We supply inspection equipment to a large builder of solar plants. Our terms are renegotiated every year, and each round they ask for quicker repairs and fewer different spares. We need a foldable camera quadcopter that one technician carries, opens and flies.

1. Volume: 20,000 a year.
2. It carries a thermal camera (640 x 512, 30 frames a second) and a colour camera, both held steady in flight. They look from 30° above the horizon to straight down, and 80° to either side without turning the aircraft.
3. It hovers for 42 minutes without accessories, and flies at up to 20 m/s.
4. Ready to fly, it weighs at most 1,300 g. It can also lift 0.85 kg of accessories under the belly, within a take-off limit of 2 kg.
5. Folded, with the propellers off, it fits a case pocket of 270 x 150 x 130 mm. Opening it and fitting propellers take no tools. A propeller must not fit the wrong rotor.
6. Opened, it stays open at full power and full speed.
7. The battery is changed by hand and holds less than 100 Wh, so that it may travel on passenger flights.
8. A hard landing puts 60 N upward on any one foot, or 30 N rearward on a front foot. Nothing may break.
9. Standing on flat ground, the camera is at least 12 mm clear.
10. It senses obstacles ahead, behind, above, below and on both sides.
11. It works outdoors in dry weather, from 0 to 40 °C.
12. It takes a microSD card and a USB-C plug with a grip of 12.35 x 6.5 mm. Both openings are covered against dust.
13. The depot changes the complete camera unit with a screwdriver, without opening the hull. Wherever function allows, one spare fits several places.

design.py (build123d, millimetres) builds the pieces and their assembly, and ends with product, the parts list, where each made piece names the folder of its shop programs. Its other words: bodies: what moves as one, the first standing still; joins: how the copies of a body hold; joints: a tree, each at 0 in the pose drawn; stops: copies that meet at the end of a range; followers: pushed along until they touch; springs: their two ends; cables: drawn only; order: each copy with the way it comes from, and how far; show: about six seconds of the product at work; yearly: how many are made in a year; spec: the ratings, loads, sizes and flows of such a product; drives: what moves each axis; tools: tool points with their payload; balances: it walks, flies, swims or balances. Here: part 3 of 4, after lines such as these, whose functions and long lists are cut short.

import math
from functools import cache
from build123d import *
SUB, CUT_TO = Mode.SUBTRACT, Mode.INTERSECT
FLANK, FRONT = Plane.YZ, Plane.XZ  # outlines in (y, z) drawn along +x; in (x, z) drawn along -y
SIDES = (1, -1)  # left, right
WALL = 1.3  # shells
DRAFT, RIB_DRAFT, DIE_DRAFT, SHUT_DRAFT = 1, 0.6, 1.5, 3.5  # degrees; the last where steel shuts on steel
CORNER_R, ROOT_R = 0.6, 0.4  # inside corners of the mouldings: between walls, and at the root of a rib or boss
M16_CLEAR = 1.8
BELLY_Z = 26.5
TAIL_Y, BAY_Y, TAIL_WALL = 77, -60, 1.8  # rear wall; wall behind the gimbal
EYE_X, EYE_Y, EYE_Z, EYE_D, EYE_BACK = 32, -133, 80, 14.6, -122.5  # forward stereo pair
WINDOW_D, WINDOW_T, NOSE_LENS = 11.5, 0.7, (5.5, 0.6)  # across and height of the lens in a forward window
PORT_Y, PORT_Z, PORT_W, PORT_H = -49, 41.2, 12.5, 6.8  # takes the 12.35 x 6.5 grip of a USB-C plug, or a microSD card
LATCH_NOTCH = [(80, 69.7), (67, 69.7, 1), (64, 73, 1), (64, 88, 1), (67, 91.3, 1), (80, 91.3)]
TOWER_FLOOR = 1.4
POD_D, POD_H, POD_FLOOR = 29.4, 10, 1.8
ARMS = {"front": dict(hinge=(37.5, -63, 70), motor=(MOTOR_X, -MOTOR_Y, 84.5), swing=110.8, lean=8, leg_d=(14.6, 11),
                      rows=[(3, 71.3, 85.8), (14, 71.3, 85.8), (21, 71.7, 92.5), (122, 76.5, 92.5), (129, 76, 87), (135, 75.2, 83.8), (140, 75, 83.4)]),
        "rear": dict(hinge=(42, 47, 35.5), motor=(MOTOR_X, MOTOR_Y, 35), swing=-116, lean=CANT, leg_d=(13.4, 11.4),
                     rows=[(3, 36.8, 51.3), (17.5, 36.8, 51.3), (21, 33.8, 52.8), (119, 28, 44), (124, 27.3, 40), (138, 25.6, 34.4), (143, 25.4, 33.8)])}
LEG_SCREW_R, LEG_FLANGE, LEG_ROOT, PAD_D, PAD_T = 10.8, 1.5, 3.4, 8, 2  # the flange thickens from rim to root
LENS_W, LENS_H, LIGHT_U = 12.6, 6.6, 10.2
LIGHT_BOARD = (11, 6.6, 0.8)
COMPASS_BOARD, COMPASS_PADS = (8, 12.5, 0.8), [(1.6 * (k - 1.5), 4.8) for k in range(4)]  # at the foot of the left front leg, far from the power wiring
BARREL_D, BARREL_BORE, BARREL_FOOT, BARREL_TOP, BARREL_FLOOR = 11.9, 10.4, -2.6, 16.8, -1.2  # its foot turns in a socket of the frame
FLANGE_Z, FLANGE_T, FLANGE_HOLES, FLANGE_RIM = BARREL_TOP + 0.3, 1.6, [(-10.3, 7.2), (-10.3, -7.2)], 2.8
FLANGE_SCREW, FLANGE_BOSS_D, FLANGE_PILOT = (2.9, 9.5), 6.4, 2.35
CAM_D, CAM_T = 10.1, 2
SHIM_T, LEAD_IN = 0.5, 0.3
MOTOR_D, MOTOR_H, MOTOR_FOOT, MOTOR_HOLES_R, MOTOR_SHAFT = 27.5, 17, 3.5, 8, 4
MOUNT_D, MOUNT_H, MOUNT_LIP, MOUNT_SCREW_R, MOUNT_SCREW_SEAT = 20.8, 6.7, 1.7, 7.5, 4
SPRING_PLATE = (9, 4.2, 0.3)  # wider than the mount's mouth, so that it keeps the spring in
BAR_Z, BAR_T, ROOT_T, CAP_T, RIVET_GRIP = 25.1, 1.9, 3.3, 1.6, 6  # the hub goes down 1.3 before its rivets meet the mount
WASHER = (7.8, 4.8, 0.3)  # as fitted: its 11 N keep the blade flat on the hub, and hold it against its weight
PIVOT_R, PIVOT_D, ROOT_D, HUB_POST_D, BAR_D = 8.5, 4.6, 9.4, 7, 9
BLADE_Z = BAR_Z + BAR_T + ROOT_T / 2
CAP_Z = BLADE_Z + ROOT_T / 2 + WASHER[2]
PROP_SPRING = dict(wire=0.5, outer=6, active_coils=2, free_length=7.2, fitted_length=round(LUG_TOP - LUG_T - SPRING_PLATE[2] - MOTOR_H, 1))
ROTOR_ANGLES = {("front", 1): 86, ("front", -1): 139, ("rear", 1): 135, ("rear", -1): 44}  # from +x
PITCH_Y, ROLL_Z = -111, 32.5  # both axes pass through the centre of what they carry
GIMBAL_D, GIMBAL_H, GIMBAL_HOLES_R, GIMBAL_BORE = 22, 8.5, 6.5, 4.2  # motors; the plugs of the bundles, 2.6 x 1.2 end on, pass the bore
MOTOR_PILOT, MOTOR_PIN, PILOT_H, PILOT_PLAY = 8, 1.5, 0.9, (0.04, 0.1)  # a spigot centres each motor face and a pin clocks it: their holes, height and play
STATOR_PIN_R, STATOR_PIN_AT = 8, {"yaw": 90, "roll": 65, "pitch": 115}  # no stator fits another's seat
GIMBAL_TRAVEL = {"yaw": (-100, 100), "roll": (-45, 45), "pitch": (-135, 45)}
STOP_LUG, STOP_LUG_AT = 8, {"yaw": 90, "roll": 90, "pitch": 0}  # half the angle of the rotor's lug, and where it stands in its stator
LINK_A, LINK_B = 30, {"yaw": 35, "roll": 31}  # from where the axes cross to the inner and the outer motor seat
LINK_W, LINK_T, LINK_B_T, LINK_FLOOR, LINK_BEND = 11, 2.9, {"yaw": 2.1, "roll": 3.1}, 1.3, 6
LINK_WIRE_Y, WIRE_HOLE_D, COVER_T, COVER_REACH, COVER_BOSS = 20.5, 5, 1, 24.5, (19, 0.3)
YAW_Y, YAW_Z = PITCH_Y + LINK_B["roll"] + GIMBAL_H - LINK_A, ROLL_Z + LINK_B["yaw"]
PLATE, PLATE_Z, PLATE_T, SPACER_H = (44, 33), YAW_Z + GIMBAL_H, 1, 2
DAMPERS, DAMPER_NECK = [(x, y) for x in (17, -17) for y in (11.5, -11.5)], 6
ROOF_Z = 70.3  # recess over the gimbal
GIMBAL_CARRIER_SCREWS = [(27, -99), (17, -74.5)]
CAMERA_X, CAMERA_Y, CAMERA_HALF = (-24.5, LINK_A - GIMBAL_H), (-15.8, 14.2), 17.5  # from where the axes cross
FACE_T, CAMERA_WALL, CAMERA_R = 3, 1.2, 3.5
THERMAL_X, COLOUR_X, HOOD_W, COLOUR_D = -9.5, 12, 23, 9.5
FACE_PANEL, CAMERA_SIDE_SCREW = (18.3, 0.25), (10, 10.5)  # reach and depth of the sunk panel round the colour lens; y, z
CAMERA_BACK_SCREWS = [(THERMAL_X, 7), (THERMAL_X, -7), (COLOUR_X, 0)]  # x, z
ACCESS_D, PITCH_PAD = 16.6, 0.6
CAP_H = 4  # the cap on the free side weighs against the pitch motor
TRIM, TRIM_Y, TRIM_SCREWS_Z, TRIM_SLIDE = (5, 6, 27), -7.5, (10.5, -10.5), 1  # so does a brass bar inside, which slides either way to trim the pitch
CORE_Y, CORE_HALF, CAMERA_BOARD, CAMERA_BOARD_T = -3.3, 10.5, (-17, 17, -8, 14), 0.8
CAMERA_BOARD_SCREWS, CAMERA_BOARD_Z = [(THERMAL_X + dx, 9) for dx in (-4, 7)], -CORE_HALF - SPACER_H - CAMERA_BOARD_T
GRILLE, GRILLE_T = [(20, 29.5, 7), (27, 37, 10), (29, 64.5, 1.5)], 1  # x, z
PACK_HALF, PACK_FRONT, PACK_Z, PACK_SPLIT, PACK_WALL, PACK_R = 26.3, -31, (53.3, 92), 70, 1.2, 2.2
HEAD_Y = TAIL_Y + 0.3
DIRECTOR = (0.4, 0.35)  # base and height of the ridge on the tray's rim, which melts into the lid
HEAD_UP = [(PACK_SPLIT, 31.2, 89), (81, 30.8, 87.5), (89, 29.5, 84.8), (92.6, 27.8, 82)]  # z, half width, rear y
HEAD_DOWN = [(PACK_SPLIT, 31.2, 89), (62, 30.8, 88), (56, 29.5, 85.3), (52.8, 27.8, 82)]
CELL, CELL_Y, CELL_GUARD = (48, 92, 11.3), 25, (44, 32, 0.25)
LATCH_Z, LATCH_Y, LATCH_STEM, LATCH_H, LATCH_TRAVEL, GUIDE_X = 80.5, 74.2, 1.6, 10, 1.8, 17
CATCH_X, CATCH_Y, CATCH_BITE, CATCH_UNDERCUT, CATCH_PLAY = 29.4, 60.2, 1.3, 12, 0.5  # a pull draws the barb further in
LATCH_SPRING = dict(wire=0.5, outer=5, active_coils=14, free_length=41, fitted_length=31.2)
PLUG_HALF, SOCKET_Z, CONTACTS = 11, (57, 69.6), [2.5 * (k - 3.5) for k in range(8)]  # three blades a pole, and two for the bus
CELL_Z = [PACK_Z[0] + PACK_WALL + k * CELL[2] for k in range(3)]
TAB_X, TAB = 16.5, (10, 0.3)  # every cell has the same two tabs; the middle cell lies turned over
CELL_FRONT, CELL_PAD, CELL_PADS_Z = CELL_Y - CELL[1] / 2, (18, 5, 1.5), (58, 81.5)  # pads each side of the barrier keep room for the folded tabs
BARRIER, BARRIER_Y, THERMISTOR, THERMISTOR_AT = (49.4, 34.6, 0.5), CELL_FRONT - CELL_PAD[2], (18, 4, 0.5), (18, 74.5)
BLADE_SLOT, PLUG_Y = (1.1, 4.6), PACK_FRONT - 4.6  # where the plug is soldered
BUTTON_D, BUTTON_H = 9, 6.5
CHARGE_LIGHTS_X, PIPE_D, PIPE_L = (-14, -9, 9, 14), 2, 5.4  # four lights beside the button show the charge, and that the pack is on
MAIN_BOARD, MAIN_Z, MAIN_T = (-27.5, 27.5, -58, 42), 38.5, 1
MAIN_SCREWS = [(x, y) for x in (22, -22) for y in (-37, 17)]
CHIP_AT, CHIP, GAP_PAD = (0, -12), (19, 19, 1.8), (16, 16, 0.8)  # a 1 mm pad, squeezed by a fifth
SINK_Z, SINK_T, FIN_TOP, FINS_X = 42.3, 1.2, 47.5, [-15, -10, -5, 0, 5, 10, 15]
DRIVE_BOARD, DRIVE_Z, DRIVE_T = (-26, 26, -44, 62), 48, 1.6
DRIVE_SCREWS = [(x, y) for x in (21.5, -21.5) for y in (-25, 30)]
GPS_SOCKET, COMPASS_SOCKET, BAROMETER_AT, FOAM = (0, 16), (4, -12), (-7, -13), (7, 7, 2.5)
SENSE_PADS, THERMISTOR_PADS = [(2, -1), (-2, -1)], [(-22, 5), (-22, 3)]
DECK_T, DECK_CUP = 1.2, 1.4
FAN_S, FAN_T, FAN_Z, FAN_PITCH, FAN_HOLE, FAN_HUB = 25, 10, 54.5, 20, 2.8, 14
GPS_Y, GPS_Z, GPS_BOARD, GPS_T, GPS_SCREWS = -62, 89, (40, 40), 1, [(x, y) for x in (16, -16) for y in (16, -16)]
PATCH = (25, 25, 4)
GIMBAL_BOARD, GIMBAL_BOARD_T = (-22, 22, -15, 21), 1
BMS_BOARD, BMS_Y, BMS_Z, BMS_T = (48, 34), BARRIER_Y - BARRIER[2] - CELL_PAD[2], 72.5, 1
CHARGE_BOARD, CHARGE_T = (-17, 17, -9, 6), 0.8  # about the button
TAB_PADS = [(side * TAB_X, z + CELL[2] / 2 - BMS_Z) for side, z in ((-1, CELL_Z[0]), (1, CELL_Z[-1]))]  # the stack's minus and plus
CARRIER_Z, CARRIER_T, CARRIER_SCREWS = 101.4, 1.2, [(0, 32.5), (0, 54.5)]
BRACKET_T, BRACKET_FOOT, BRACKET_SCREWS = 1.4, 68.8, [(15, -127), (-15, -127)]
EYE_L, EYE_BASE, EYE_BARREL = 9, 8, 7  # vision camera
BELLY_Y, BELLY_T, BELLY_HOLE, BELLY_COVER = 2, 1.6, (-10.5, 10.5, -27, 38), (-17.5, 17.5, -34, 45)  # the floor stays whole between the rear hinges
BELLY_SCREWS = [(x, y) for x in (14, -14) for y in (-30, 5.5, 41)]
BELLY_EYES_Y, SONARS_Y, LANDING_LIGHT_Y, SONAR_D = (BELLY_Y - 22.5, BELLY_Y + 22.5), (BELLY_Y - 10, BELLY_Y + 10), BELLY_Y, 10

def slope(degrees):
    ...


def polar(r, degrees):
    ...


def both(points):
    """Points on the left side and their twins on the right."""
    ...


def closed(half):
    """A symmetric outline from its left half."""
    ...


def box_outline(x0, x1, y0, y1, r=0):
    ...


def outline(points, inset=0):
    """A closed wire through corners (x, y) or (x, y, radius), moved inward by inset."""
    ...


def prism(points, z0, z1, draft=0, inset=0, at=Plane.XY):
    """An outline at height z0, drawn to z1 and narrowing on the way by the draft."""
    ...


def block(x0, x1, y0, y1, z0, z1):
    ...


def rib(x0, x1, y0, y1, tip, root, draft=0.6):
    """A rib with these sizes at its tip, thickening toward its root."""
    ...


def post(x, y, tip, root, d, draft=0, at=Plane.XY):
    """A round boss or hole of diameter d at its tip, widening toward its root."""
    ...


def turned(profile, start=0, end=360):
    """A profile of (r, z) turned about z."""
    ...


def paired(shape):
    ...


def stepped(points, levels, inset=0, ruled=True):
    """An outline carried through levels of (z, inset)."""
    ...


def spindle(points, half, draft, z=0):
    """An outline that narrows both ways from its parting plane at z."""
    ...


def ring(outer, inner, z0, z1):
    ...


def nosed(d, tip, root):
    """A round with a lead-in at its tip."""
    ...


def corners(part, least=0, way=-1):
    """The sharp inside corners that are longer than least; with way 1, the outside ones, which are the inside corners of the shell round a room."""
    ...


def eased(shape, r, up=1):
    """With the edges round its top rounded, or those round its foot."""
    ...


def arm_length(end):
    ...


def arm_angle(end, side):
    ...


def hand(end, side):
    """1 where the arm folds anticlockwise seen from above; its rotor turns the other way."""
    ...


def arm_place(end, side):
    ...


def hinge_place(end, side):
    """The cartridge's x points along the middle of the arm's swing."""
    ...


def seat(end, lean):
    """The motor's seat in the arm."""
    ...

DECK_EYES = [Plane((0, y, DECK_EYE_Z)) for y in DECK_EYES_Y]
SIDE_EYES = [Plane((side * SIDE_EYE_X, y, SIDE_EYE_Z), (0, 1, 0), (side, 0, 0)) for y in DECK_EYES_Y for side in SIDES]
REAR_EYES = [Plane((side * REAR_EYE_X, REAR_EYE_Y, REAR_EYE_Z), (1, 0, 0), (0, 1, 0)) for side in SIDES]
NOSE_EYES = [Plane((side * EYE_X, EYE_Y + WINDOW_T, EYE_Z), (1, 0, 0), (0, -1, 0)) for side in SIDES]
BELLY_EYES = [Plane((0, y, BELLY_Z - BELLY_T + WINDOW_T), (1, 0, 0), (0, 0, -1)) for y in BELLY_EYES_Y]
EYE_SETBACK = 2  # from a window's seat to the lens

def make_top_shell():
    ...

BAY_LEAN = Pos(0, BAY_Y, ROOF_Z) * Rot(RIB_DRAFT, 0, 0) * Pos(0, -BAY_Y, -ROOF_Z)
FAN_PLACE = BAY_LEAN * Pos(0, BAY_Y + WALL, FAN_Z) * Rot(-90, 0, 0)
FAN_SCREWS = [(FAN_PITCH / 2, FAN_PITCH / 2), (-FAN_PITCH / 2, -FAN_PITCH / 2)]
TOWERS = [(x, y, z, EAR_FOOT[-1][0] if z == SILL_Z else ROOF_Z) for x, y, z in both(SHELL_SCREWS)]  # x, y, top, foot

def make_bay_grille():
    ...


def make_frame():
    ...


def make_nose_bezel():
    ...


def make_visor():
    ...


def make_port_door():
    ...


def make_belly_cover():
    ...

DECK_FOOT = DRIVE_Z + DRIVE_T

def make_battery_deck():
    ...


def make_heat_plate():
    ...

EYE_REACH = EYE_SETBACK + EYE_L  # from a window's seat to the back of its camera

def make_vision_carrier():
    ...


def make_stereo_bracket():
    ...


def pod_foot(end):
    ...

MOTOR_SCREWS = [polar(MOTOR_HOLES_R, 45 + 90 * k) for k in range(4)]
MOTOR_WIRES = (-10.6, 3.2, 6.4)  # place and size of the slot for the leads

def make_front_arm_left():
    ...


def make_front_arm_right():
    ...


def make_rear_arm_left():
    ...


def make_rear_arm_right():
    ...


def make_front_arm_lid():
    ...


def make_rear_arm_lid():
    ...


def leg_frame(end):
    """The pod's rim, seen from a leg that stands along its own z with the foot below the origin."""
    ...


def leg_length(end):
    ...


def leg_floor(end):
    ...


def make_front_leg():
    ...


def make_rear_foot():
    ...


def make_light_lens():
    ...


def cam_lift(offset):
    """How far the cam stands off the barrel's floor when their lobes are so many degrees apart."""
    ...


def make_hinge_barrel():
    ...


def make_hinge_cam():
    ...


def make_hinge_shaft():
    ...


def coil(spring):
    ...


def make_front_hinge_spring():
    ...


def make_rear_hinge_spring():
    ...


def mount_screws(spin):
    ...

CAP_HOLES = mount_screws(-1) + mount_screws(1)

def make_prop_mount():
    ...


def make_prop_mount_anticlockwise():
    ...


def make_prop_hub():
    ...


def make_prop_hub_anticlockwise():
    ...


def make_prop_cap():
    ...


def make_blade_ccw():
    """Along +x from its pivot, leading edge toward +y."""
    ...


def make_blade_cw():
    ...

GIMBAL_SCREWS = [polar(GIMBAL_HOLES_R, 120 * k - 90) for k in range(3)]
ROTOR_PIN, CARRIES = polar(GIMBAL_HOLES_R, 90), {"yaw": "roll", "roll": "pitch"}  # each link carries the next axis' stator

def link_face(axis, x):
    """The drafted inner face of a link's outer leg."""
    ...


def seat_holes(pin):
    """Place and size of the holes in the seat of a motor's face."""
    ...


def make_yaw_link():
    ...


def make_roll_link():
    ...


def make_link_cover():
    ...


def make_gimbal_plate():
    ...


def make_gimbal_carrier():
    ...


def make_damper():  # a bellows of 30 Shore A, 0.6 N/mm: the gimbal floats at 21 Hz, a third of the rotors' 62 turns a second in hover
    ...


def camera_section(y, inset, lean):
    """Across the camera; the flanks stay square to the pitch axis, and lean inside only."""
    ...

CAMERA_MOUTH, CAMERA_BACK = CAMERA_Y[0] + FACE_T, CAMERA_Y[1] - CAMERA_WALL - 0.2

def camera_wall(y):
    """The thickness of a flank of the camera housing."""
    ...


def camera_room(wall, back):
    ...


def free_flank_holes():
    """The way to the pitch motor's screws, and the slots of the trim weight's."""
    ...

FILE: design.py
def camera_casting():
    with BuildPart() as housing:
        add(Solid.make_loft([camera_section(y, 0, DRAFT) for y in (CAMERA_MOUTH, CAMERA_Y[1])], ruled=True))
        chamfer(housing.edges().group_by(Axis.Y)[-1], 1.2)
        add(camera_room(CAMERA_WALL, CAMERA_BACK), mode=SUB)
        pad = [(y, CAMERA_X[1] - camera_wall(y) - PITCH_PAD, (y - CAMERA_MOUTH) * slope(DIE_DRAFT)) for y in (CAMERA_MOUTH + 2, CAMERA_BACK + 0.1)]  # under the motor's screws
        add(Solid.make_loft([FRONT * outline(box_outline(x, CAMERA_X[1] - 0.5, -8.4 - more, 5 + more)).moved(Pos(0, 0, -y)) for y, x, more in pad], ruled=True))
        add([post(0, 0, CAMERA_X[1] - 4, CAMERA_X[1] + 1, WIRE_HOLE_D, at=FLANK), *free_flank_holes()], mode=SUB)
    return housing.part


def make_camera_housing():
    with BuildPart() as housing:
        add(camera_casting())
        add([post(y, z, CAMERA_X[1] - 4, CAMERA_X[1] + 1, d, at=FLANK) for y, z, d in [*seat_holes(ROTOR_PIN), (*CAMERA_SIDE_SCREW, M16_CLEAR)]], mode=SUB)
        add([post(x, z, -CAMERA_BACK + 1, -CAMERA_Y[1] - 1, M16_CLEAR, at=FRONT) for x, z in CAMERA_BACK_SCREWS], mode=SUB)
    return housing.part


def hood_outline(play=0):
    return box_outline(THERMAL_X - HOOD_W / 2 - play, THERMAL_X + HOOD_W / 2 + play, -HOOD_W / 2 - play, HOOD_W / 2 + play, 1.5)


def make_camera_face():
    with BuildPart() as face:
        add(prism(box_outline(*CAMERA_X, -CAMERA_HALF, CAMERA_HALF, CAMERA_R), -CAMERA_MOUTH, -CAMERA_Y[0], at=FRONT))
        fillet(face.edges().group_by(Axis.Y)[0], 2.4)
        inner = box_outline(*CAMERA_X, -CAMERA_HALF, CAMERA_HALF, CAMERA_R)
        add(prism(inner, -CAMERA_MOUTH + 1.4, -CAMERA_MOUTH - 0.001, inset=CAMERA_WALL + 0.1, at=FRONT).moved(Pos(0, 0.8)))  # spigot
        add(prism(inner, -CAMERA_MOUTH - 2, -CAMERA_Y[0] - 1.4, 3, CAMERA_WALL + 1.1, FRONT), mode=SUB)
        add(prism(box_outline(THERMAL_X, FACE_PANEL[0], -HOOD_W / 2 - 0.05, HOOD_W / 2 + 0.05, 1.5), -CAMERA_Y[0] - FACE_PANEL[1], -CAMERA_Y[0] + 1, at=FRONT), mode=SUB)
        add([prism(hood_outline(0.05), -CAMERA_MOUTH - 2, -CAMERA_Y[0] + 1, at=FRONT), post(COLOUR_X, 0, -CAMERA_MOUTH, -CAMERA_Y[0] + 1, COLOUR_D + 0.1, at=FRONT)], mode=SUB)
    return face.part


def make_thermal_hood():
    front = -CAMERA_Y[0]
    with BuildPart() as part:
        add(prism(hood_outline(), front, front - 2.8, at=FRONT))
        add(prism(box_outline(THERMAL_X - HOOD_W / 2, THERMAL_X + HOOD_W / 2, -HOOD_W / 2, HOOD_W / 2, 3.2), front + 0.1, front - 1.4, 50, 1, FRONT), mode=SUB)
        add(post(THERMAL_X, 0, front, front - 4, 13.1, at=FRONT), mode=SUB)
    return part.part


def make_camera_cap():  # a counterweight, which closes the hole through which the pitch motor's screws are driven
    with BuildPart() as cap:
        r = ACCESS_D / 2
        add(turned([(0, -CAP_H), (r + 0.9 - CAP_H * slope(DIE_DRAFT), -CAP_H, 1), (r + 0.9, 0), (r - 0.05, 0), (r - 0.1, 1.1), (0, 1.1)]))
    return cap.part


def make_trim_weight():
    with BuildPart() as weight:
        add(block(0, TRIM[0], -TRIM[1] / 2, TRIM[1] / 2, -TRIM[2] / 2, TRIM[2] / 2))
        add([post(0, z, -1, TRIM[0] + 1, 1.6, at=FLANK) for z in TRIM_SCREWS_Z], mode=SUB)  # M1.6
    return weight.part


# ======== Battery
def pack_half(levels, wall=0):
    """The tray or lid from the split outward; with a wall, the room in it."""
    up = math.copysign(1, levels[-1][0] - PACK_SPLIT)
    start, end = PACK_SPLIT - up * bool(wall), PACK_Z[up > 0] - up * wall
    heads = [(start, *levels[0][1:]), *((z - up * wall * (k == len(levels) - 2), half, y) for k, (z, half, y) in enumerate(levels[1:]))]
    head = Solid.make_loft([outline(closed([(half, HEAD_Y + abs(z - PACK_SPLIT) * slope(RIB_DRAFT)), (half, y, min(9, y - HEAD_Y - 1.8))]), wall).moved(Pos(0, 0, z))
                            for z, half, y in heads], ruled=True)
    body = prism(box_outline(-PACK_HALF, PACK_HALF, PACK_FRONT, HEAD_Y + 4, PACK_R), start, end, RIB_DRAFT, wall)
    return head.fuse(eased(body, CORNER_R + PACK_WALL - wall, up))


def tail_holes():
    """For the button and the light pipes; they lie on the seam."""
    return [post(x, PACK_SPLIT, -HEAD_UP[0][2] + 3, -HEAD_UP[0][2] - 1, d + 0.1, at=FRONT) for x, d in [(0, BUTTON_D), *((x, PIPE_D) for x in CHARGE_LIGHTS_X)]]


def socket_notch():
    return rib(-PLUG_HALF - 0.1, PLUG_HALF + 0.1, PACK_FRONT, PACK_FRONT + 2.5, SOCKET_Z[0] - 0.1, PACK_SPLIT + 1, SHUT_DRAFT)


def board_slots(tip, root):
    """Ribs that take the edges of the protection board; the rear ones also stop the barrier and the cells behind it."""
    return [rib(side * (BMS_BOARD[0] / 2 - 1.6), side * 30, y, y + 1.2, tip, root) for side in SIDES for y in (BMS_Y - BMS_T - 1.4, BMS_Y + 0.2)]


def energy_director():
    (_, half, rear), (base, height) = HEAD_DOWN[0], DIRECTOR
    rim = closed([(PACK_HALF, PACK_FRONT, PACK_R), (PACK_HALF, HEAD_Y), (half, HEAD_Y), (half, rear, 9)])
    outer, inner = (stepped(rim, [(PACK_SPLIT, PACK_WALL / 2 - way * base / 2), (PACK_SPLIT + height, PACK_WALL / 2 - way * 0.02)]) for way in SIDES)
    return outer.cut(inner)


def make_battery_tray():
    with BuildPart() as room:
        add(pack_half(HEAD_DOWN, PACK_WALL))
        add(board_slots(PACK_Z[0] + 9, PACK_Z[0]), mode=SUB)
    with BuildPart() as tray:
        add(pack_half(HEAD_DOWN))
        add(room.part, mode=SUB)
        add(paired(rib(GUIDE_X + 0.6, PACK_HALF - 0.6, LATCH_Y - 0.55, LATCH_Y + 0.55, LATCH_Z - LATCH_H / 2 - 0.15, PACK_Z[0] + 0.6)))  # carry the latches' stems
        fillet(corners(tray.part, 4), ROOT_R)
        inner, front = PACK_HALF - PACK_WALL, PACK_FRONT + PACK_WALL + 1
        for reach, top in ((-0.1, PACK_SPLIT + 1.6), (0.5, PACK_SPLIT)):  # tongues that locate the lid for the weld
            add(paired(rib(inner - 1.3, inner + reach, front, front + 1.4, top, PACK_Z[0] + 0.6)))
        add(energy_director())
        add([socket_notch(), *tail_holes()], mode=SUB)
    return tray.part


def stem_slots():
    """Close on the stem in the guide, and open wider in the wall."""
    half, wall = LATCH_STEM / 2 + 0.08, PACK_HALF - PACK_WALL
    reaches = [(GUIDE_X - 2, wall + 0.5, 0.5), (wall, PACK_HALF, SHUT_DRAFT)]
    guide, mouth = (rib(x0, x1, LATCH_Y - half, LATCH_Y + half, LATCH_Z + LATCH_H / 2 + 0.15, PACK_SPLIT - 1, draft) for x0, x1, draft in reaches)
    return paired(guide.fuse(mouth))


def make_battery_lid():
    with BuildPart() as room:
        add(pack_half(HEAD_UP, PACK_WALL))
        add(paired(rib(GUIDE_X + 0.1, 30, LATCH_Y - 2.05, LATCH_Y + 2.05, LATCH_Z - LATCH_H / 2, PACK_Z[1], 0.5)), mode=SUB)  # guides of the latches
        add(board_slots(PACK_Z[1] - 9, PACK_Z[1]), mode=SUB)
    with BuildPart() as lid:
        add(pack_half(HEAD_UP))
        add(room.part, mode=SUB)
        fillet(corners(lid.part, 4).filter_by_position(Axis.Y, PACK_FRONT, HEAD_Y + 2), ROOT_R)
        add([*stem_slots(), *tail_holes()], mode=SUB)
    return lid.part

def make_battery_latch():
    """The left latch about its mid height; turned over, it is the right one."""
    tongue, stem, flange = PACK_HALF + LATCH_TRAVEL - 0.1, (LATCH_Y - LATCH_STEM / 2, LATCH_Y + LATCH_STEM / 2), GUIDE_X - 1.4
    pad_front, pad_rear, barb = LATCH_NOTCH[2][0] + 0.3, TAIL_Y - 0.1, CATCH_Y - CATCH_PLAY
    tip, hook = CATCH_X + CATCH_BITE, slope(CATCH_UNDERCUT)
    with BuildPart() as latch:
        add(spindle([(31, pad_front), (32.9, pad_front), (32.9, 72, 9), (31.3, pad_rear), (29.6, pad_rear), (31, 71.5)], 10.5, 1.5))
        add(prism([(y, z - LATCH_Z, *r) for y, z, *r in LATCH_NOTCH], 24, 40, inset=0.35, at=FLANK), mode=CUT_TO)
        add(spindle([(tongue, barb - 4), (tongue + 0.9, barb - 4), (tip, barb - 0.5), (tip, barb + CATCH_BITE * hook), (CATCH_X - 0.1, barb - 0.1 * hook),
                     (CATCH_X - 0.1, pad_front + 0.6), (31.6, pad_front + 0.6), (31.6, pad_front + 2), (tongue, pad_front + 2)], LATCH_H / 2, RIB_DRAFT))
        for up in SIDES:  # the barb is crowned, to pass the shell's leaning wall
            add(prism([(tip, up * 2), (tip - 0.4, up * (LATCH_H / 2 + 0.3)), (tip + 1, up * (LATCH_H / 2 + 0.3))], 5 - barb, -barb - 1, at=FRONT), mode=SUB)
        add(spindle([(flange, stem[0] - 1.8), (GUIDE_X, stem[0] - 1.8), (GUIDE_X, stem[0]), (31.2, stem[0]), (31.2, stem[1]), (GUIDE_X, stem[1]), (GUIDE_X, stem[1] + 1.8),
                     (flange, stem[1] + 1.8)], LATCH_H / 2, RIB_DRAFT))
        add(post(LATCH_Y, 0, flange - 10, flange + 0.5, 3.2, 1.5, FLANK))  # peg in the spring
    return latch.part


def barrier_holes():
    """Slots for the stack's two end tabs, and a hole for the two balancing leads, as the protection board sees them."""
    return [box_outline(x - TAB[0] / 2 - 0.5, x + TAB[0] / 2 + 0.5, y - 1, y + 1, 0.5) for x, y in TAB_PADS] + [box_outline(-3.2, 3.2, SENSE_PADS[0][1] - 1.2, SENSE_PADS[0][1] + 1.2, 0.5)]


def barrier_outline():
    """It stands on the tray's floor; the thermistor's leads pass the notch."""
    half, foot, (x, y) = BARRIER[0] / 2, CELL_Z[0] - BMS_Z, THERMISTOR_PADS[0]
    return [(-half, foot, 1), (half, foot, 1), (half, foot + BARRIER[1], 1), (-half, foot + BARRIER[1], 1), (-half, y + 1.2), (x + 1, y + 1.2, 0.5), (x + 1, y - 3.2, 0.5), (-half, y - 3.2)]


def make_cell_barrier():
    with BuildPart() as barrier:
        add(prism(barrier_outline(), 0, BARRIER[2]))
        add([prism(hole, -1, 2) for hole in barrier_holes()], mode=SUB)
    return barrier.part


def make_latch_spring():
    return coil(LATCH_SPRING)


def make_prop_spring():
    return coil(PROP_SPRING)


# ======== Circuit boards, bare
def board(points, thickness, holes=()):
    with BuildPart() as part:
        add(prism(points, 0, thickness))
        if holes:
            add([post(x, y, -1, thickness + 1, d) for x, y, d in holes], mode=SUB)
    return part.part


def centred(size, r=0):
    return box_outline(-size[0] / 2, size[0] / 2, -size[1] / 2, size[1] / 2, r)


BOARD_R = 2
BOARD_HOLES = {"main": [(x, y, 2.2) for x, y in MAIN_SCREWS], "drive": [(x, y, 2.2) for x, y in DRIVE_SCREWS], "satellite": [(x, y, 3.6) for x, y in GPS_SCREWS],
               "gimbal": [(0, 0, WIRE_HOLE_D), *((x, y, M16_CLEAR) for x, y in GIMBAL_SCREWS)], "camera": [(x, y, M16_CLEAR) for x, y in CAMERA_BOARD_SCREWS]}


def make_main_board():
    return board(box_outline(*MAIN_BOARD, BOARD_R), MAIN_T, BOARD_HOLES["main"])


def make_drive_board():
    with BuildPart() as part:
        add(board(box_outline(*DRIVE_BOARD, BOARD_R), DRIVE_T, BOARD_HOLES["drive"]))
        with BuildSketch(), Locations([(x, PLUG_Y) for x in CONTACTS]):
            SlotOverall(*BLADE_SLOT[::-1], rotation=90)
        extrude(amount=DRIVE_T, mode=SUB)
    return part.part


def make_satellite_board():
    return board(centred(GPS_BOARD, BOARD_R), GPS_T, BOARD_HOLES["satellite"])


def make_gimbal_board():
    return board(box_outline(*GIMBAL_BOARD, BOARD_R), GIMBAL_BOARD_T, BOARD_HOLES["gimbal"])


def make_camera_board():
    return board(box_outline(*CAMERA_BOARD, BOARD_R), CAMERA_BOARD_T, BOARD_HOLES["camera"])


def make_battery_board():
    return board(centred(BMS_BOARD, BOARD_R), BMS_T)


def make_charge_board():
    return board(box_outline(*CHARGE_BOARD, BOARD_R), CHARGE_T)


def make_compass_board():
    return board(centred(COMPASS_BOARD), COMPASS_BOARD[2])


def make_light_board():
    return board(centred(LIGHT_BOARD), LIGHT_BOARD[2])


# ======== Bought parts
def screw(d, length, head, height, drive, point=0):
    """Head on z = 0, shank toward -z; a hexagon socket of that size, or a cross recess (0)."""
    crown = [(head / 2, height, 0.2)] if drive else [(head / 2, 0.45 * height), (0.3 * head, height)]
    with BuildPart() as part:
        add(turned([(0, -length), (0.1 * d if point else 0.38 * d, -length), (d / 2, -length + (point or 0.12 * d)), (d / 2, 0), (head / 2, 0), *crown, (0, height)]))
        with BuildSketch(Plane.XY.offset(height)):
            if drive:
                RegularPolygon(drive / 2, 6, major_radius=False)
            else:
                Rectangle(0.5 * head, 0.12 * head)
                Rectangle(0.12 * head, 0.5 * head)
        extrude(amount=-0.55 * height, mode=SUB)
    return part.part


def tapping_screw(length, d=2):
    return screw(d, length, 1.9 * d, 0.83 * d, 0, 0.8 * d)


def make_rivet():
    with BuildPart() as rivet:
        add(turned([(0, -RIVET_GRIP - 1.2), (1.2, -RIVET_GRIP - 1.2, 1), (1.75, -RIVET_GRIP), (1, -RIVET_GRIP), (1, 0), (1.75, 0), (1.2, 1.2, 1), (0, 1.2)]))
    return rivet.part


def wound(teeth, inner, outer, z0, z1, overhang):
    """A stator: the teeth's tips, and the coils that stand out above and below."""
    with BuildPart() as stator:
        add([ring(outer, inner, z0, z1), ring(outer - 2, inner + 2, z0 - overhang, z1 + overhang)])
        with Locations((0, 0, (z0 + z1) / 2)), PolarLocations(outer / 2 - (outer - inner) / 8, teeth):
            Box((outer - inner) / 2 - 1, 0.8, 2 * (z1 - z0), mode=SUB)
    return stator.part


def make_motor_base():  # 2209 outrunner
    with BuildPart() as base:
        add(turned([(3.6, 0), (12.8, 0), (13.2, MOTOR_FOOT), (5.3, MOTOR_FOOT), (5.3, 14.4), (4.5, 14.4), (4.5, 10.4), (3.9, 10.4), (3.9, 5.2), (4.5, 5.2), (4.5, 1.2), (3.6, 1.2)]))
        add([post(x, y, -1, MOTOR_FOOT + 1, 2.5) for x, y in MOTOR_SCREWS], mode=SUB)
        add([post(*polar(-MOTOR_WIRES[0] - 0.6, 90 * k), -1, MOTOR_FOOT + 1, 4) for k in range(4)], mode=SUB)
    return base.part


def make_motor_windings():
    return wound(12, 10.6, 22, 4.6, 13.6, 0.8)


def make_motor_bearing():  # 684, 4 x 9 x 4
    with BuildPart() as bearing:
        add(turned([(2.02, 0), (2.7, 0), (2.7, 0.3), (3.9, 0.3), (3.9, 0), (4.5, 0), (4.5, 4), (3.9, 4), (3.9, 3.7), (2.7, 3.7), (2.7, 4), (2.02, 4)]))
    return bearing.part


def make_motor_bell():
    with BuildPart() as bell:
        add(ring(MOTOR_D, 25.6, MOTOR_FOOT + 0.4, MOTOR_H - 2.4))
        add(ring(25.6, 22.6, 4.4, 13.8))
        with Locations((0, 0, 9)), PolarLocations(11.8, 14):  # between the magnets
            Box(2, 1, 12, mode=SUB)
    return bell.part


def make_motor_cap():
    low = MOTOR_H - 2.4
    with BuildPart() as cap:
        add(turned([(0, 0.4), (3, 0.4), (3, 1.15), (MOTOR_SHAFT / 2, 1.15), (MOTOR_SHAFT / 2, 14.45), (2.7, 14.45), (2.7, low + 0.2), (12.6, low + 0.2), (12.6, low), (MOTOR_D / 2, low),
                    (MOTOR_D / 2, low + 0.9), (MOTOR_D / 2 - 1.3, MOTOR_H), (MOTOR_SHAFT / 2, MOTOR_H), (MOTOR_SHAFT / 2, CAP_Z - 0.4), (MOTOR_SHAFT / 2 - 0.4, CAP_Z), (0, CAP_Z)]))
        add([post(x, y, low - 0.1, MOTOR_H + 1, 1.6) for x, y in CAP_HOLES], mode=SUB)
        with BuildSketch(Plane.XY.offset(low - 0.1)):
            for k in range(6):  # air slots
                SlotArc(Edge.make_circle(11.3, start_angle=60 * k, end_angle=60 * k + 42), 1.6)
        extrude(amount=3, mode=SUB)
    return cap.part


def motor_pilot(face, up, pin, bore):
    """The spigot and the pin on a face of a gimbal motor."""
    r, tip = (MOTOR_PILOT - PILOT_PLAY[0]) / 2, face + up * PILOT_H
    spigot = turned([(bore / 2, face), (r, face), (r, tip - up * LEAD_IN), (r - LEAD_IN, tip), (bore / 2, tip, 0.6)])
    return [spigot, nosed(MOTOR_PIN - PILOT_PLAY[1], tip, face).moved(Pos(*pin))]


def gimbal_stator(axis):  # pancake motor with a hollow shaft; the ends of the rebate in its rim are the axis' stops
    low, high = (STOP_LUG_AT[axis] + angle for angle in GIMBAL_TRAVEL[axis])
    with BuildPart() as base:
        add(turned([(3.4, 0), (GIMBAL_D / 2, 0), (GIMBAL_D / 2, 2.2), (4.6, 2.2), (4.6, 6), (4, 6), (4, 1), (3.4, 1)]))
        add(motor_pilot(0, -1, polar(STATOR_PIN_R, STATOR_PIN_AT[axis]), GIMBAL_BORE))
        add([post(x, y, -1, 3, 1.6) for x, y in GIMBAL_SCREWS], mode=SUB)
        add(turned(box_outline(9.8, GIMBAL_D, 0.9, 3), low - STOP_LUG, high + STOP_LUG), mode=SUB)
    return base.part


def make_gimbal_stator():
    return gimbal_stator("yaw")


def make_roll_stator():
    return gimbal_stator("roll")


def make_pitch_stator():
    return gimbal_stator("pitch")


def make_gimbal_windings():
    return wound(9, 9.2, 17, 3, 5.8, 0.4)


def make_gimbal_bearings():  # two of 5 x 8 x 2, preloaded over a spacer
    with BuildPart() as bearings:
        add(turned([(2.52, 1), (4, 1), (4, 6), (2.52, 6), (2.52, 4), (3.5, 4), (3.5, 3), (2.52, 3)]))
    return bearings.part


def make_gimbal_encoder():  # two Hall sensors on a flex ring read the magnet; the count starts at a stop, which the axis touches at power-up
    with BuildPart() as sensor:
        add(ring(19, 17.4, 2.2, 2.4))
        add([block(8.7, 9.5, -1, 1, 2.4, 2.9).rotate(Axis.Z, angle) for angle in (0, 105)])
    return sensor.part


def make_gimbal_rotor():
    with BuildPart() as rotor:
        add(turned([(GIMBAL_BORE / 2, 0.3), (3.1, 0.3), (3.1, 0.95), (2.5, 0.95), (2.5, 6.05), (3.1, 6.05), (3.1, 6.3), (8.8, 6.3), (8.8, 3.2), (10, 3.2), (10, 2.6), (GIMBAL_D / 2 - 0.2, 2.6),
                    (GIMBAL_D / 2 - 0.2, GIMBAL_H - 0.5), (GIMBAL_D / 2 - 0.7, GIMBAL_H), (GIMBAL_BORE / 2, GIMBAL_H)]))
        add(turned(box_outline(10, GIMBAL_D / 2 - 0.2, 1.1, 2.7), -STOP_LUG, STOP_LUG))
        add(motor_pilot(GIMBAL_H, 1, ROTOR_PIN, GIMBAL_BORE))
        add([post(x, y, 6, GIMBAL_H + 1, 1.6) for x, y in GIMBAL_SCREWS], mode=SUB)
    return rotor.part


def make_thermal_core():
    with BuildPart() as core:
        add([block(THERMAL_X - CORE_HALF, THERMAL_X + CORE_HALF, CORE_Y, CAMERA_BACK, -CORE_HALF, CORE_HALF), post(THERMAL_X, 0, 0, -CAMERA_MOUTH - 0.3, 15, at=FRONT),
             post(THERMAL_X, 0, 0, -CAMERA_Y[0] - 1.6, 13, at=FRONT)])
        add([post(x, z, -CAMERA_BACK, -CAMERA_BACK + 4, 1.6, at=FRONT) for x, z in CAMERA_BACK_SCREWS[:2]], mode=SUB)
        add([post(x, CORE_Y + y, -CORE_HALF, 3 - CORE_HALF, 1.6) for x, y in CAMERA_BOARD_SCREWS], mode=SUB)
        add(post(THERMAL_X, 0, -CAMERA_Y[0] - 3, -CAMERA_Y[0], 11, at=FRONT), mode=SUB)
    return core.part


def lens(d, edge, sag):
    with BuildPart() as glass:
        with BuildSketch(Plane.XZ):
            with BuildLine():
                Polyline((0, edge + sag), (0, 0), (d / 2, 0), (d / 2, edge))
                RadiusArc((d / 2, edge), (0, edge + sag), -(d * d / 4 + sag * sag) / 2 / sag)
            make_face()
        revolve(axis=Axis.Z)
    return glass.part


def make_colour_camera():
    (y, z), wall = CAMERA_SIDE_SCREW, CAMERA_X[1] - camera_wall(CAMERA_BACK)
    with BuildPart() as camera:
        add([block(COLOUR_X - 5.5, COLOUR_X + 5.5, CORE_Y - 4, CAMERA_BACK, -7, 7), block(COLOUR_X - 2, wall, y - 2.2, CAMERA_BACK, 6, z + 2.2),
             post(COLOUR_X, 0, 0, -CAMERA_Y[0] - 0.1, COLOUR_D, at=FRONT)])
        add([post(COLOUR_X, 0, -CAMERA_BACK, -CAMERA_BACK + 4, 1.6, at=FRONT), post(y, z, wall - 4, wall + 1, 1.6, at=FLANK)], mode=SUB)
        add(post(COLOUR_X, 0, -CAMERA_Y[0] - 1.5, -CAMERA_Y[0], 6, at=FRONT), mode=SUB)
    return camera.part


def make_vision_camera():
    """Behind a window's seat, looking along z."""
    with BuildPart() as camera:
        add([prism(centred((EYE_BASE, EYE_BASE), 1), -EYE_REACH, -EYE_REACH + 3), post(0, 0, -EYE_REACH + 3, -EYE_SETBACK, EYE_BARREL)])
        add(post(0, 0, -EYE_SETBACK - 0.6, 0, 2.5, 50), mode=SUB)
    return camera.part


def make_nose_window():
    with BuildPart() as glass:
        add([make_window(), lens(NOSE_LENS[0], WINDOW_T, NOSE_LENS[1])])
    return glass.part


def make_window():
    with BuildPart() as window:
        add(turned([(0, 0), (WINDOW_D / 2, 0), (WINDOW_D / 2, WINDOW_T - 0.2), (WINDOW_D / 2 - 0.2, WINDOW_T), (0, WINDOW_T)]))
    return window.part


def make_fan_frame():
    with BuildPart() as frame:
        add(prism(centred((FAN_S, FAN_S), 2), 0, FAN_T))
        add(post(0, 0, -1, FAN_T + 1, 22.6), mode=SUB)
        add([post(0, 0, FAN_T - 1.8, FAN_T, FAN_HUB), post(0, 0, 2, FAN_T - 1, 3), *(block(5, 11.8, -1, 1, FAN_T - 1.8, FAN_T).rotate(Axis.Z, 120 * k + 90) for k in range(3))])
        add([post(*at, -1, FAN_T + 1, FAN_HOLE) for at in both(FAN_SCREWS)], mode=SUB)
    return frame.part


def make_fan_rotor():
    with BuildPart() as rotor:
        add(post(0, 0, 0.6, FAN_T - 2, FAN_HUB))
        add([block(6, 10.7, -0.3, 0.3, -4, 4).rotate(Axis.X, 45).moved(Pos(0, 0, 4.3)).rotate(Axis.Z, 360 / 7 * k) for k in range(7)])
        add(post(0, 0, 1.9, FAN_T, 3.1), mode=SUB)
    return rotor.part


def make_battery_plug():
    with BuildPart() as plug:
        add(block(-PLUG_HALF, PLUG_HALF, PACK_FRONT - 9, PACK_FRONT - 0.2, DECK_FOOT, SOCKET_Z[1]))
        add([block(x - 0.4, x + 0.4, PACK_FRONT - 1, PACK_FRONT + 5, SOCKET_Z[0] + 2.5, SOCKET_Z[1] - 2.5) for x in CONTACTS])
    return plug.part


def make_battery_socket():
    with BuildPart() as socket:
        add(block(-PLUG_HALF, PLUG_HALF, PACK_FRONT + 0.2, BMS_Y - BMS_T, *SOCKET_Z))
        add([block(x - 0.41, x + 0.41, PACK_FRONT, PACK_FRONT + 5.5, SOCKET_Z[0] + 2.2, SOCKET_Z[1] - 2.2) for x in CONTACTS], mode=SUB)
    return socket.part


def make_power_button():
    with BuildPart() as button:
        add(turned([(0, -BUTTON_H), (BUTTON_D / 2 + 1, -BUTTON_H), (BUTTON_D / 2 + 1, -2.4), (BUTTON_D / 2, -2.4), (BUTTON_D / 2, -0.3), (BUTTON_D / 2 + 0.8, -0.3),
                    (BUTTON_D / 2 + 0.8, 0.2), (BUTTON_D / 2 - 1, 0.4), (BUTTON_D / 2 - 1, 0.7, 0.2), (0, 0.7)]))
    return button.part


def cable_bush(hole, length):
    """Its flange lies on z = 0, the sleeve points to -z."""
    r = hole / 2 - 0.03
    with BuildPart() as bush:
        add(turned([(r - 0.3, -length), (r, -length), (r, 0), (r + 0.5, 0), (r + 0.5, 0.3), (r - 0.3, 0.3, 0.25)]))
    return bush.part


def make_isolator():
    with BuildPart() as grommet:
        add(turned([(1.05, -1), (2.6, -1), (2.6, 0), (1.8, 0), (1.8, GPS_T), (2.6, GPS_T), (2.6, GPS_T + 1), (1.05, GPS_T + 1)]))
    return grommet.part


def make_barometer_foam():  # keeps draughts and light off the sensor
    with BuildPart() as foam:
        add(prism(centred(FOAM, 0.5), 0, FOAM[2]))
        add(prism(centred((3.6, 3.6)), 0, 1.4), mode=SUB)
    return foam.part


ANTENNA = (46, 0.8)


def make_antenna():
    """A printed dipole that tapers with the bore of the front leg."""
    (upper, lower), length = ARMS["front"]["leg_d"], leg_length("front")
    bore = lambda z: (lower - 2.7 + (upper - lower) * (z - leg_floor("front")) / length) / 2 - 0.04
    with BuildPart() as antenna:
        add(prism(closed([(bore(z), z) for z in (-10 - ANTENNA[0], -10)]), -ANTENNA[1] / 2, ANTENNA[1] / 2, at=FLANK))
    return antenna.part


def simple(shape):
    with BuildPart() as part:
        add(shape)
    return part.part


# ======== Places
CORNERS = [(end, side) for end in ARMS for side in SIDES]  # copies 1 to 4: front left, front right, rear left, rear right
CORNER_NAMES = [f"{end} {'left' if side > 0 else 'right'}" for end, side in CORNERS]
SPINS = [-hand(*c) for c in CORNERS]  # 1 is anticlockwise seen from above
FLIP = Rot(180, 0, 0)
ARM_AT = [arm_place(*c) for c in CORNERS]
HINGE_AT = [hinge_place(*c) for c in CORNERS]
SEAT_AT = [arm_place(*c) * seat(c[0], hand(*c)) for c in CORNERS]
ROTOR_AT = [at * Rot(0, 0, ROTOR_ANGLES[c] - arm_angle(*c)) for at, c in zip(SEAT_AT, CORNERS)]
CLOCKWISE_AT, ANTICLOCKWISE_AT = ([at for at, spin in zip(ROTOR_AT, SPINS) if spin == sense] for sense in (-1, 1))
BLADE_AT = [[at * Rot(0, 0, turn) * Pos(PIVOT_R, 0, BLADE_Z) for turn in (0, 180)] for at in ROTOR_AT]
POD_AT = [at * Pos(arm_length(end), 0, pod_foot(end)) for at, (end, _) in zip(ARM_AT, CORNERS)]
LEG_AT = [at * Rot(0, 0, 180 * ((end, side) == ("rear", -1))) * leg_frame(end).inverse() for at, (end, side) in zip(POD_AT, CORNERS)]
LIGHT_AT = [at * Plane((LIGHT_U, 0, LIGHT_BOARD[1] / 2 + 0.1), (0, 1, 0), (1, 0, 0)).location for at in POD_AT]
CAM_Z = [BARREL_FLOOR + cam_lift(ARMS[end]["swing"] / 2) for end, _ in CORNERS]
CAMERA_AT = Pos(0, PITCH_Y, ROLL_Z)
YAW_LINK_AT = Plane((0, YAW_Y, ROLL_Z), (0, 1, 0), (1, 0, 0)).location
ON_LEG_A = Plane((LINK_A, 0, 0), (0, -1, 0), (-1, 0, 0)).location
LINK_AT = {"yaw": YAW_LINK_AT, "roll": CAMERA_AT}
CAMERA_BOARD_AT = CAMERA_AT * Pos(0, CORE_Y, CAMERA_BOARD_Z)
TRIM_AT = CAMERA_AT * Pos(CAMERA_X[0] + camera_wall(TRIM_Y), TRIM_Y) * Rot(0, 0, -DIE_DRAFT)  # flat on the drafted wall
PLATE_AT = Pos(0, YAW_Y, PLATE_Z)
GIMBAL_BOARD_Z = PLATE_T + SPACER_H
STATOR_AT = [PLATE_AT * Rot(0, 180, 0), YAW_LINK_AT * ON_LEG_A, CAMERA_AT * ON_LEG_A]  # yaw, roll, pitch
GIMBAL_ROTOR_AT = [*(at * Plane((0, LINK_B[axis] + GIMBAL_H, 0), (1, 0, 0), (0, -1, 0)).location for axis, at in LINK_AT.items()), CAMERA_AT * ON_LEG_A]
EYES = NOSE_EYES + DECK_EYES + SIDE_EYES + REAR_EYES + BELLY_EYES
BMS_AT = Plane((0, BMS_Y, BMS_Z), (1, 0, 0), (0, -1, 0)).location
GPS_AT = Pos(0, GPS_Y, GPS_Z)
BUTTON_AT = Plane((0, HEAD_UP[0][2] + 0.3, PACK_SPLIT), (1, 0, 0), (0, 1, 0)).location
CHARGE_AT = BUTTON_AT * Pos(0, 0, -BUTTON_H - CHARGE_T) * Rot(0, 0, 180)
COMPASS_AT = LEG_AT[0] * Plane((-COMPASS_BOARD[2] / 2, 0, leg_floor("front") + COMPASS_BOARD[1] / 2), (0, 1, 0), (1, 0, 0)).location
TO_X, TO_Y = Rot(0, 90, 0), Rot(-90, 0, 0)  # turn z that way
ROTOR_SCREWS_AT = {axis: [at * Pos(x, link_face(axis, x + 1.5), z) * FLIP * TO_Y for x, z in GIMBAL_SCREWS] for axis, at in LINK_AT.items()}  # on the high side of the draft
BUSH_AT = [*(at * Pos(0, link_face(axis, 3), 0) * FLIP * TO_Y for axis, at in LINK_AT.items()), CAMERA_AT * Pos(CAMERA_X[1] - camera_wall(3.5) - PITCH_PAD, 0, 0) * TO_X * FLIP]

if __name__ == "__main__":
    tap6, tap8, tap10 = (tapping_screw(length) for length in (6, 8, 10))
    fan_screw, washer, short_bush, wide_bush = tapping_screw(9.5, 3.5), simple(ring(*WASHER[:2], 0, WASHER[2])), cable_bush(WIRE_HOLE_D, LINK_FLOOR), cable_bush(MOTOR_PILOT, 1)
    m16x3, m16x4, m16x5, m16x6 = (screw(1.6, length, 3.2, 1.3, 0) for length in (3, 4, 5, 6))
    m2x8, m25x5, m25x6, flange_screw = screw(2, 8, 4, 1.6, 0), screw(2.5, 5, 4.5, 2.5, 2), screw(2.5, 6, 4.7, 1.4, 1.5), tapping_screw(*FLANGE_SCREW[::-1])
    front_arm, rear_arm, front_lid, rear_lid = make_front_arm_left(), make_rear_arm_left(), make_front_arm_lid(), make_rear_arm_lid()
    front_leg, rear_foot, light_lens, light_board, antenna = make_front_leg(), make_rear_foot(), make_light_lens(), make_light_board(), make_antenna()
    shaft, cam, barrel, shim = make_hinge_shaft(), make_hinge_cam(), make_hinge_barrel(), simple(ring(6, 2.7, 0, SHIM_T))
    motor_base, windings, bearing, bell, motor_cap = make_motor_base(), make_motor_windings(), make_motor_bearing(), make_motor_bell(), make_motor_cap()
    mount, hub, prop_cap, rivet, prop_spring, ccw, cw = make_prop_mount(), make_prop_hub(), make_prop_cap(), make_rivet(), make_prop_spring(), make_blade_ccw(), make_blade_cw()
    ccw_mount, ccw_hub, spring_plate = make_prop_mount_anticlockwise(), make_prop_hub_anticlockwise(), simple(ring(*SPRING_PLATE[:2], 0, SPRING_PLATE[2]))
    coils, bearings, encoder, gimbal_rotor = make_gimbal_windings(), make_gimbal_bearings(), make_gimbal_encoder(), make_gimbal_rotor()
    link_cover, damper, spacer = make_link_cover(), make_damper(), simple(ring(3.2, M16_CLEAR, 0, SPACER_H))
    eye, window, nose_window, door, latch, isolator = make_vision_camera(), make_window(), make_nose_window(), make_port_door(), make_battery_latch(), make_isolator()
    pad = simple(turned([(0, 0), (PAD_D / 2, 0), (PAD_D / 2 - 0.65, -PAD_T), (0, -PAD_T)]))
    cell, sonar = simple(prism(centred(CELL, 2), 0, CELL[2])), simple(post(0, 0, 0, 7, SONAR_D))
    cell_pad, pipe = simple(prism(centred(CELL_PAD), 0, CELL_PAD[2])), simple(post(0, 0, 0, -PIPE_L, PIPE_D))
    front_hinge_spring, rear_hinge_spring = make_front_hinge_spring(), make_rear_hinge_spring()
    assembly = Compound(children=[
        Location() * make_frame(),  # Frame-1
        Location() * make_top_shell(),  # Top shell-1
        *[Pos(x, y, top - TOWER_FLOOR) * FLIP * tap6 for x, y, top, _ in TOWERS],  # Shell screw
        Location() * make_nose_bezel(),  # Nose bezel-1
        Location() * make_visor(),  # Visor-1
        *[Pos(0, PORT_Y) * Rot(0, 0, turn) * Pos(0, -PORT_Y) * door for turn in (0, 180)],  # Port door
        Location() * make_belly_cover(),  # Belly cover-1
        *[Pos(x, y, BELLY_Z - BELLY_T) * FLIP * tap6 for x, y in BELLY_SCREWS],  # Belly screw
        *[Pos(0, y, BELLY_Z - BELLY_T) * sonar for y in SONARS_Y],  # Ultrasonic transducer
        Pos(0, LANDING_LIGHT_Y, BELLY_Z) * simple(turned([(0, -BELLY_T), (2.5, -BELLY_T, 0.6), (2.5, 0), (3.4, 0), (3.4, 2), (0, 2)])),  # Landing light-1
        *[at.location * eye for at in EYES],  # Vision camera
        *[at.location * nose_window for at in NOSE_EYES],  # Nose window
        *[at.location * window for at in EYES[2:]],  # Window
        Location() * make_stereo_bracket(),  # Stereo bracket-1
        *[Pos(x, y, EYE_Z + BRACKET_T / 2) * tap6 for x, y in BRACKET_SCREWS],  # Bracket screw
        Location() * make_vision_carrier(),  # Vision carrier-1
        *[Pos(x, y, CARRIER_Z) * FLIP * tap6 for x, y in CARRIER_SCREWS],  # Carrier screw
        GPS_AT * make_satellite_board(),  # Satellite board-1
        GPS_AT * Pos(0, 0, GPS_T) * simple(prism(centred(PATCH, 2.5), 0, PATCH[2])),  # Patch antenna-1
        GPS_AT * Pos(*BAROMETER_AT) * FLIP * make_barometer_foam(),  # Barometer foam-1
        *[GPS_AT * Pos(x, y) * isolator for x, y in GPS_SCREWS],  # Isolator
        *[GPS_AT * Pos(x, y, -1) * FLIP * tap8 for x, y in GPS_SCREWS],  # Satellite screw
        Pos(0, 0, MAIN_Z) * make_main_board(),  # Main board-1
        Pos(*CHIP_AT, MAIN_Z + MAIN_T) * simple(prism(centred(CHIP), 0, CHIP[2])),  # Processor-1
        Pos(*CHIP_AT, MAIN_Z + MAIN_T + CHIP[2]) * simple(prism(centred(GAP_PAD), 0, GAP_PAD[2])),  # Thermal pad-1
        Location() * make_heat_plate(),  # Heat plate-1
        *[Pos(x, y, SINK_Z + SINK_T) * tap10 for x, y in MAIN_SCREWS],  # Heat plate screw
        Pos(0, 0, DRIVE_Z) * make_drive_board(),  # Drive board-1
        Location() * make_battery_plug(),  # Battery plug-1
        Location() * make_battery_deck(),  # Battery deck-1
        *[Pos(x, y, DECK_FOOT + DECK_CUP) * m2x8 for x, y in DRIVE_SCREWS],  # Deck screw
        FAN_PLACE * make_fan_frame(),  # Fan frame-1
        FAN_PLACE * make_fan_rotor(),  # Fan rotor-1
        BAY_LEAN * make_bay_grille(),  # Bay grille-1

        *[FAN_PLACE * Pos(x, y, -GRILLE_T - WALL) * FLIP * fan_screw for x, y in FAN_SCREWS],  # Fan screw
        # Battery
        Location() * make_battery_tray(),  # Battery tray-1
        Location() * make_battery_lid(),  # Battery lid-1
        *[Pos(0, CELL_Y, z) * cell for z in CELL_Z],  # Cell
        Pos(0, CELL_Y + CELL[1] / 2, CELL_Z[1] + CELL[2] / 2) * TO_Y * simple(prism(centred(CELL_GUARD, 2), 0, CELL_GUARD[2])),  # Cell guard-1
        BMS_AT * Pos(0, 0, BMS_Y - BARRIER_Y) * make_cell_barrier(),  # Cell barrier-1
        *[Pos(0, y, z) * TO_Y * cell_pad for y in (BARRIER_Y, BMS_Y) for z in CELL_PADS_Z],  # Cell pad
        Plane((-CELL[0] / 2, *THERMISTOR_AT), (0, 1, 0), (-1, 0, 0)).location * simple(prism(centred(THERMISTOR, 0.5), 0, THERMISTOR[2])),  # Cell thermistor-1
        BMS_AT * make_battery_board(),  # Battery board-1
        Location() * make_battery_socket(),  # Battery socket-1
        BUTTON_AT * make_power_button(),  # Power button-1
        CHARGE_AT * make_charge_board(),  # Charge board-1
        *[Pos(x, HEAD_UP[0][2], PACK_SPLIT) * TO_Y * pipe for x in CHARGE_LIGHTS_X],  # Light pipe
        *[Pos(0, 0, LATCH_Z) * Rot(0, turn, 0) * latch for turn in (0, 180)],  # Battery latch
        Pos(-LATCH_SPRING["fitted_length"] / 2, LATCH_Y, LATCH_Z) * TO_X * make_latch_spring(),  # Latch spring-1
        # Arms
        ARM_AT[0] * front_arm,  # Front arm left-1
        ARM_AT[1] * make_front_arm_right(),  # Front arm right-1
        ARM_AT[2] * rear_arm,  # Rear arm left-1
        ARM_AT[3] * make_rear_arm_right(),  # Rear arm right-1
        *[at * front_lid for at in ARM_AT[:2]],  # Front arm lid
        *[at * rear_lid for at in ARM_AT[2:]],  # Rear arm lid
        *[at * front_leg for at in LEG_AT[:2]],  # Front leg
        *[at * rear_foot for at in LEG_AT[2:]],  # Rear foot
        *[at * antenna for at in LEG_AT[:2]],  # Antenna
        COMPASS_AT * make_compass_board(),  # Compass board-1
        *[at * Pos(0, 0, PAD_T / 2 - leg_length(end)) * pad for at, (end, _) in zip(LEG_AT, CORNERS)],  # Foot pad
        *[at * Pos(0, side * LEG_SCREW_R, -LEG_FLANGE) * FLIP * tap6 for at in POD_AT for side in SIDES],  # Leg screw
        *[at * light_lens for at in POD_AT],  # Light lens
        *[at * light_board for at in LIGHT_AT],  # Light board
        *[at * shaft for at in HINGE_AT],  # Hinge shaft
        *[at * Pos(0, 0, z) * cam for at, z in zip(HINGE_AT, CAM_Z)],  # Hinge cam
        *[at * Pos(0, 0, z + CAM_T) * front_hinge_spring for at, z in zip(HINGE_AT[:2], CAM_Z)],  # Front hinge spring
        *[at * Pos(0, 0, z + CAM_T) * rear_hinge_spring for at, z in zip(HINGE_AT[2:], CAM_Z[2:])],  # Rear hinge spring
        *[at * Pos(0, 0, ARMS[end]["hinge"][2]) * barrel for at, (end, _) in zip(ARM_AT, CORNERS)],  # Hinge barrel
        *[at * Pos(0, 0, BARREL_FOOT - SHIM_T) * shim for at in HINGE_AT],  # Hinge shim
        *[at * Pos(0, 0, BARREL_FOOT - SHIM_T) * FLIP * m25x6 for at in HINGE_AT],  # Hinge screw
        *[at * Pos(x, y, FLANGE_Z + FLANGE_T) * flange_screw for at in HINGE_AT for x, y in FLANGE_HOLES],  # Flange screw
        # Rotors
        *[at * motor_base for at in SEAT_AT],  # Motor base
        *[at * windings for at in SEAT_AT],  # Motor windings
        *[at * Pos(0, 0, z) * bearing for at in SEAT_AT for z in (1.2, 10.4)],  # Motor bearing
        *[at * bell for at in ROTOR_AT],  # Motor bell
        *[at * motor_cap for at in ROTOR_AT],  # Motor cap
        *[at * Pos(x, y, -POD_FLOOR) * FLIP * m25x5 for at in SEAT_AT for x, y in MOTOR_SCREWS],  # Motor screw
        *[at * mount for at in CLOCKWISE_AT],  # Prop mount
        *[at * ccw_mount for at in ANTICLOCKWISE_AT],  # Prop mount anticlockwise
        *[at * Pos(x, y, MOTOR_H + MOUNT_SCREW_SEAT) * m16x6 for at, spin in zip(ROTOR_AT, SPINS) for x, y in mount_screws(spin)],  # Mount screw
        *[at * Pos(0, 0, MOTOR_H) * prop_spring for at in ROTOR_AT],  # Prop spring
        *[at * Pos(0, 0, MOTOR_H + PROP_SPRING["fitted_length"]) * spring_plate for at in ROTOR_AT],  # Prop spring plate
        *[at * hub for at in CLOCKWISE_AT],  # Prop hub
        *[at * ccw_hub for at in ANTICLOCKWISE_AT],  # Prop hub anticlockwise
        *[at * prop_cap for at in ROTOR_AT],  # Prop cap
        *[at * Pos(side * PIVOT_R, 0, CAP_Z + CAP_T) * rivet for at in ROTOR_AT for side in SIDES],  # Blade rivet
        *[at * Pos(0, 0, ROOT_T / 2) * washer for pair in BLADE_AT for at in pair],  # Blade washer
        *[at * cw for at in BLADE_AT[0] + BLADE_AT[3]],  # Blade clockwise
        *[at * ccw for at in BLADE_AT[1] + BLADE_AT[2]],  # Blade anticlockwise
        # Gimbal
        Location() * make_gimbal_carrier(),  # Gimbal carrier-1
        *[Pos(x, y, ROOF_Z) * FLIP * tap6 for x, y in both(GIMBAL_CARRIER_SCREWS)],  # Gimbal carrier screw
        PLATE_AT * make_gimbal_plate(),  # Gimbal plate-1
        *[Pos(x, YAW_Y + y, ROOF_Z) * damper for x, y in DAMPERS],  # Damper
        *[PLATE_AT * Pos(x, y, PLATE_T) * spacer for x, y in GIMBAL_SCREWS],  # Board spacer
        PLATE_AT * Pos(0, 0, GIMBAL_BOARD_Z) * make_gimbal_board(),  # Gimbal board-1
        *[PLATE_AT * Pos(x, y, GIMBAL_BOARD_Z + GIMBAL_BOARD_T) * m16x6 for x, y in GIMBAL_SCREWS],  # Gimbal board screw
        STATOR_AT[0] * make_gimbal_stator(),  # Gimbal stator-1
        STATOR_AT[1] * make_roll_stator(),  # Roll stator-1
        STATOR_AT[2] * make_pitch_stator(),  # Pitch stator-1
        *[at * coils for at in STATOR_AT],  # Gimbal windings
        *[at * bearings for at in STATOR_AT],  # Gimbal bearings
        *[at * encoder for at in STATOR_AT],  # Gimbal encoder
        *[at * gimbal_rotor for at in GIMBAL_ROTOR_AT],  # Gimbal rotor
        YAW_LINK_AT * make_yaw_link(),  # Yaw link-1
        CAMERA_AT * make_roll_link(),  # Roll link-1
        YAW_LINK_AT * link_cover,  # Yaw link cover-1
        CAMERA_AT * link_cover,  # Roll link cover-1
        *[at * Pos(LINK_A + LINK_FLOOR, y, z) * TO_X * m16x3 for at in (YAW_LINK_AT, CAMERA_AT) for y, z in GIMBAL_SCREWS],  # Stator screw
        *[at * m16x4 for at in ROTOR_SCREWS_AT["yaw"]],  # Rotor screw
        *[at * m16x5 for at in ROTOR_SCREWS_AT["roll"]],  # Roll rotor screw
        *[at * Pos(LINK_A + LINK_FLOOR, LINK_WIRE_Y, 0) * TO_X * short_bush for at in LINK_AT.values()],  # Short cable bush
        *[at * wide_bush for at in BUSH_AT],  # Wide cable bush
        CAMERA_AT * make_camera_housing(),  # Camera housing-1
        *[CAMERA_AT * Pos(CAMERA_X[1] - camera_wall(y + 1.5) - PITCH_PAD, y, z) * TO_X * FLIP * m16x4 for y, z in GIMBAL_SCREWS],  # Pitch screw
        CAMERA_AT * Pos(CAMERA_X[0], 0, 0) * TO_X * make_camera_cap(),  # Camera cap-1
        TRIM_AT * make_trim_weight(),  # Trim weight-1
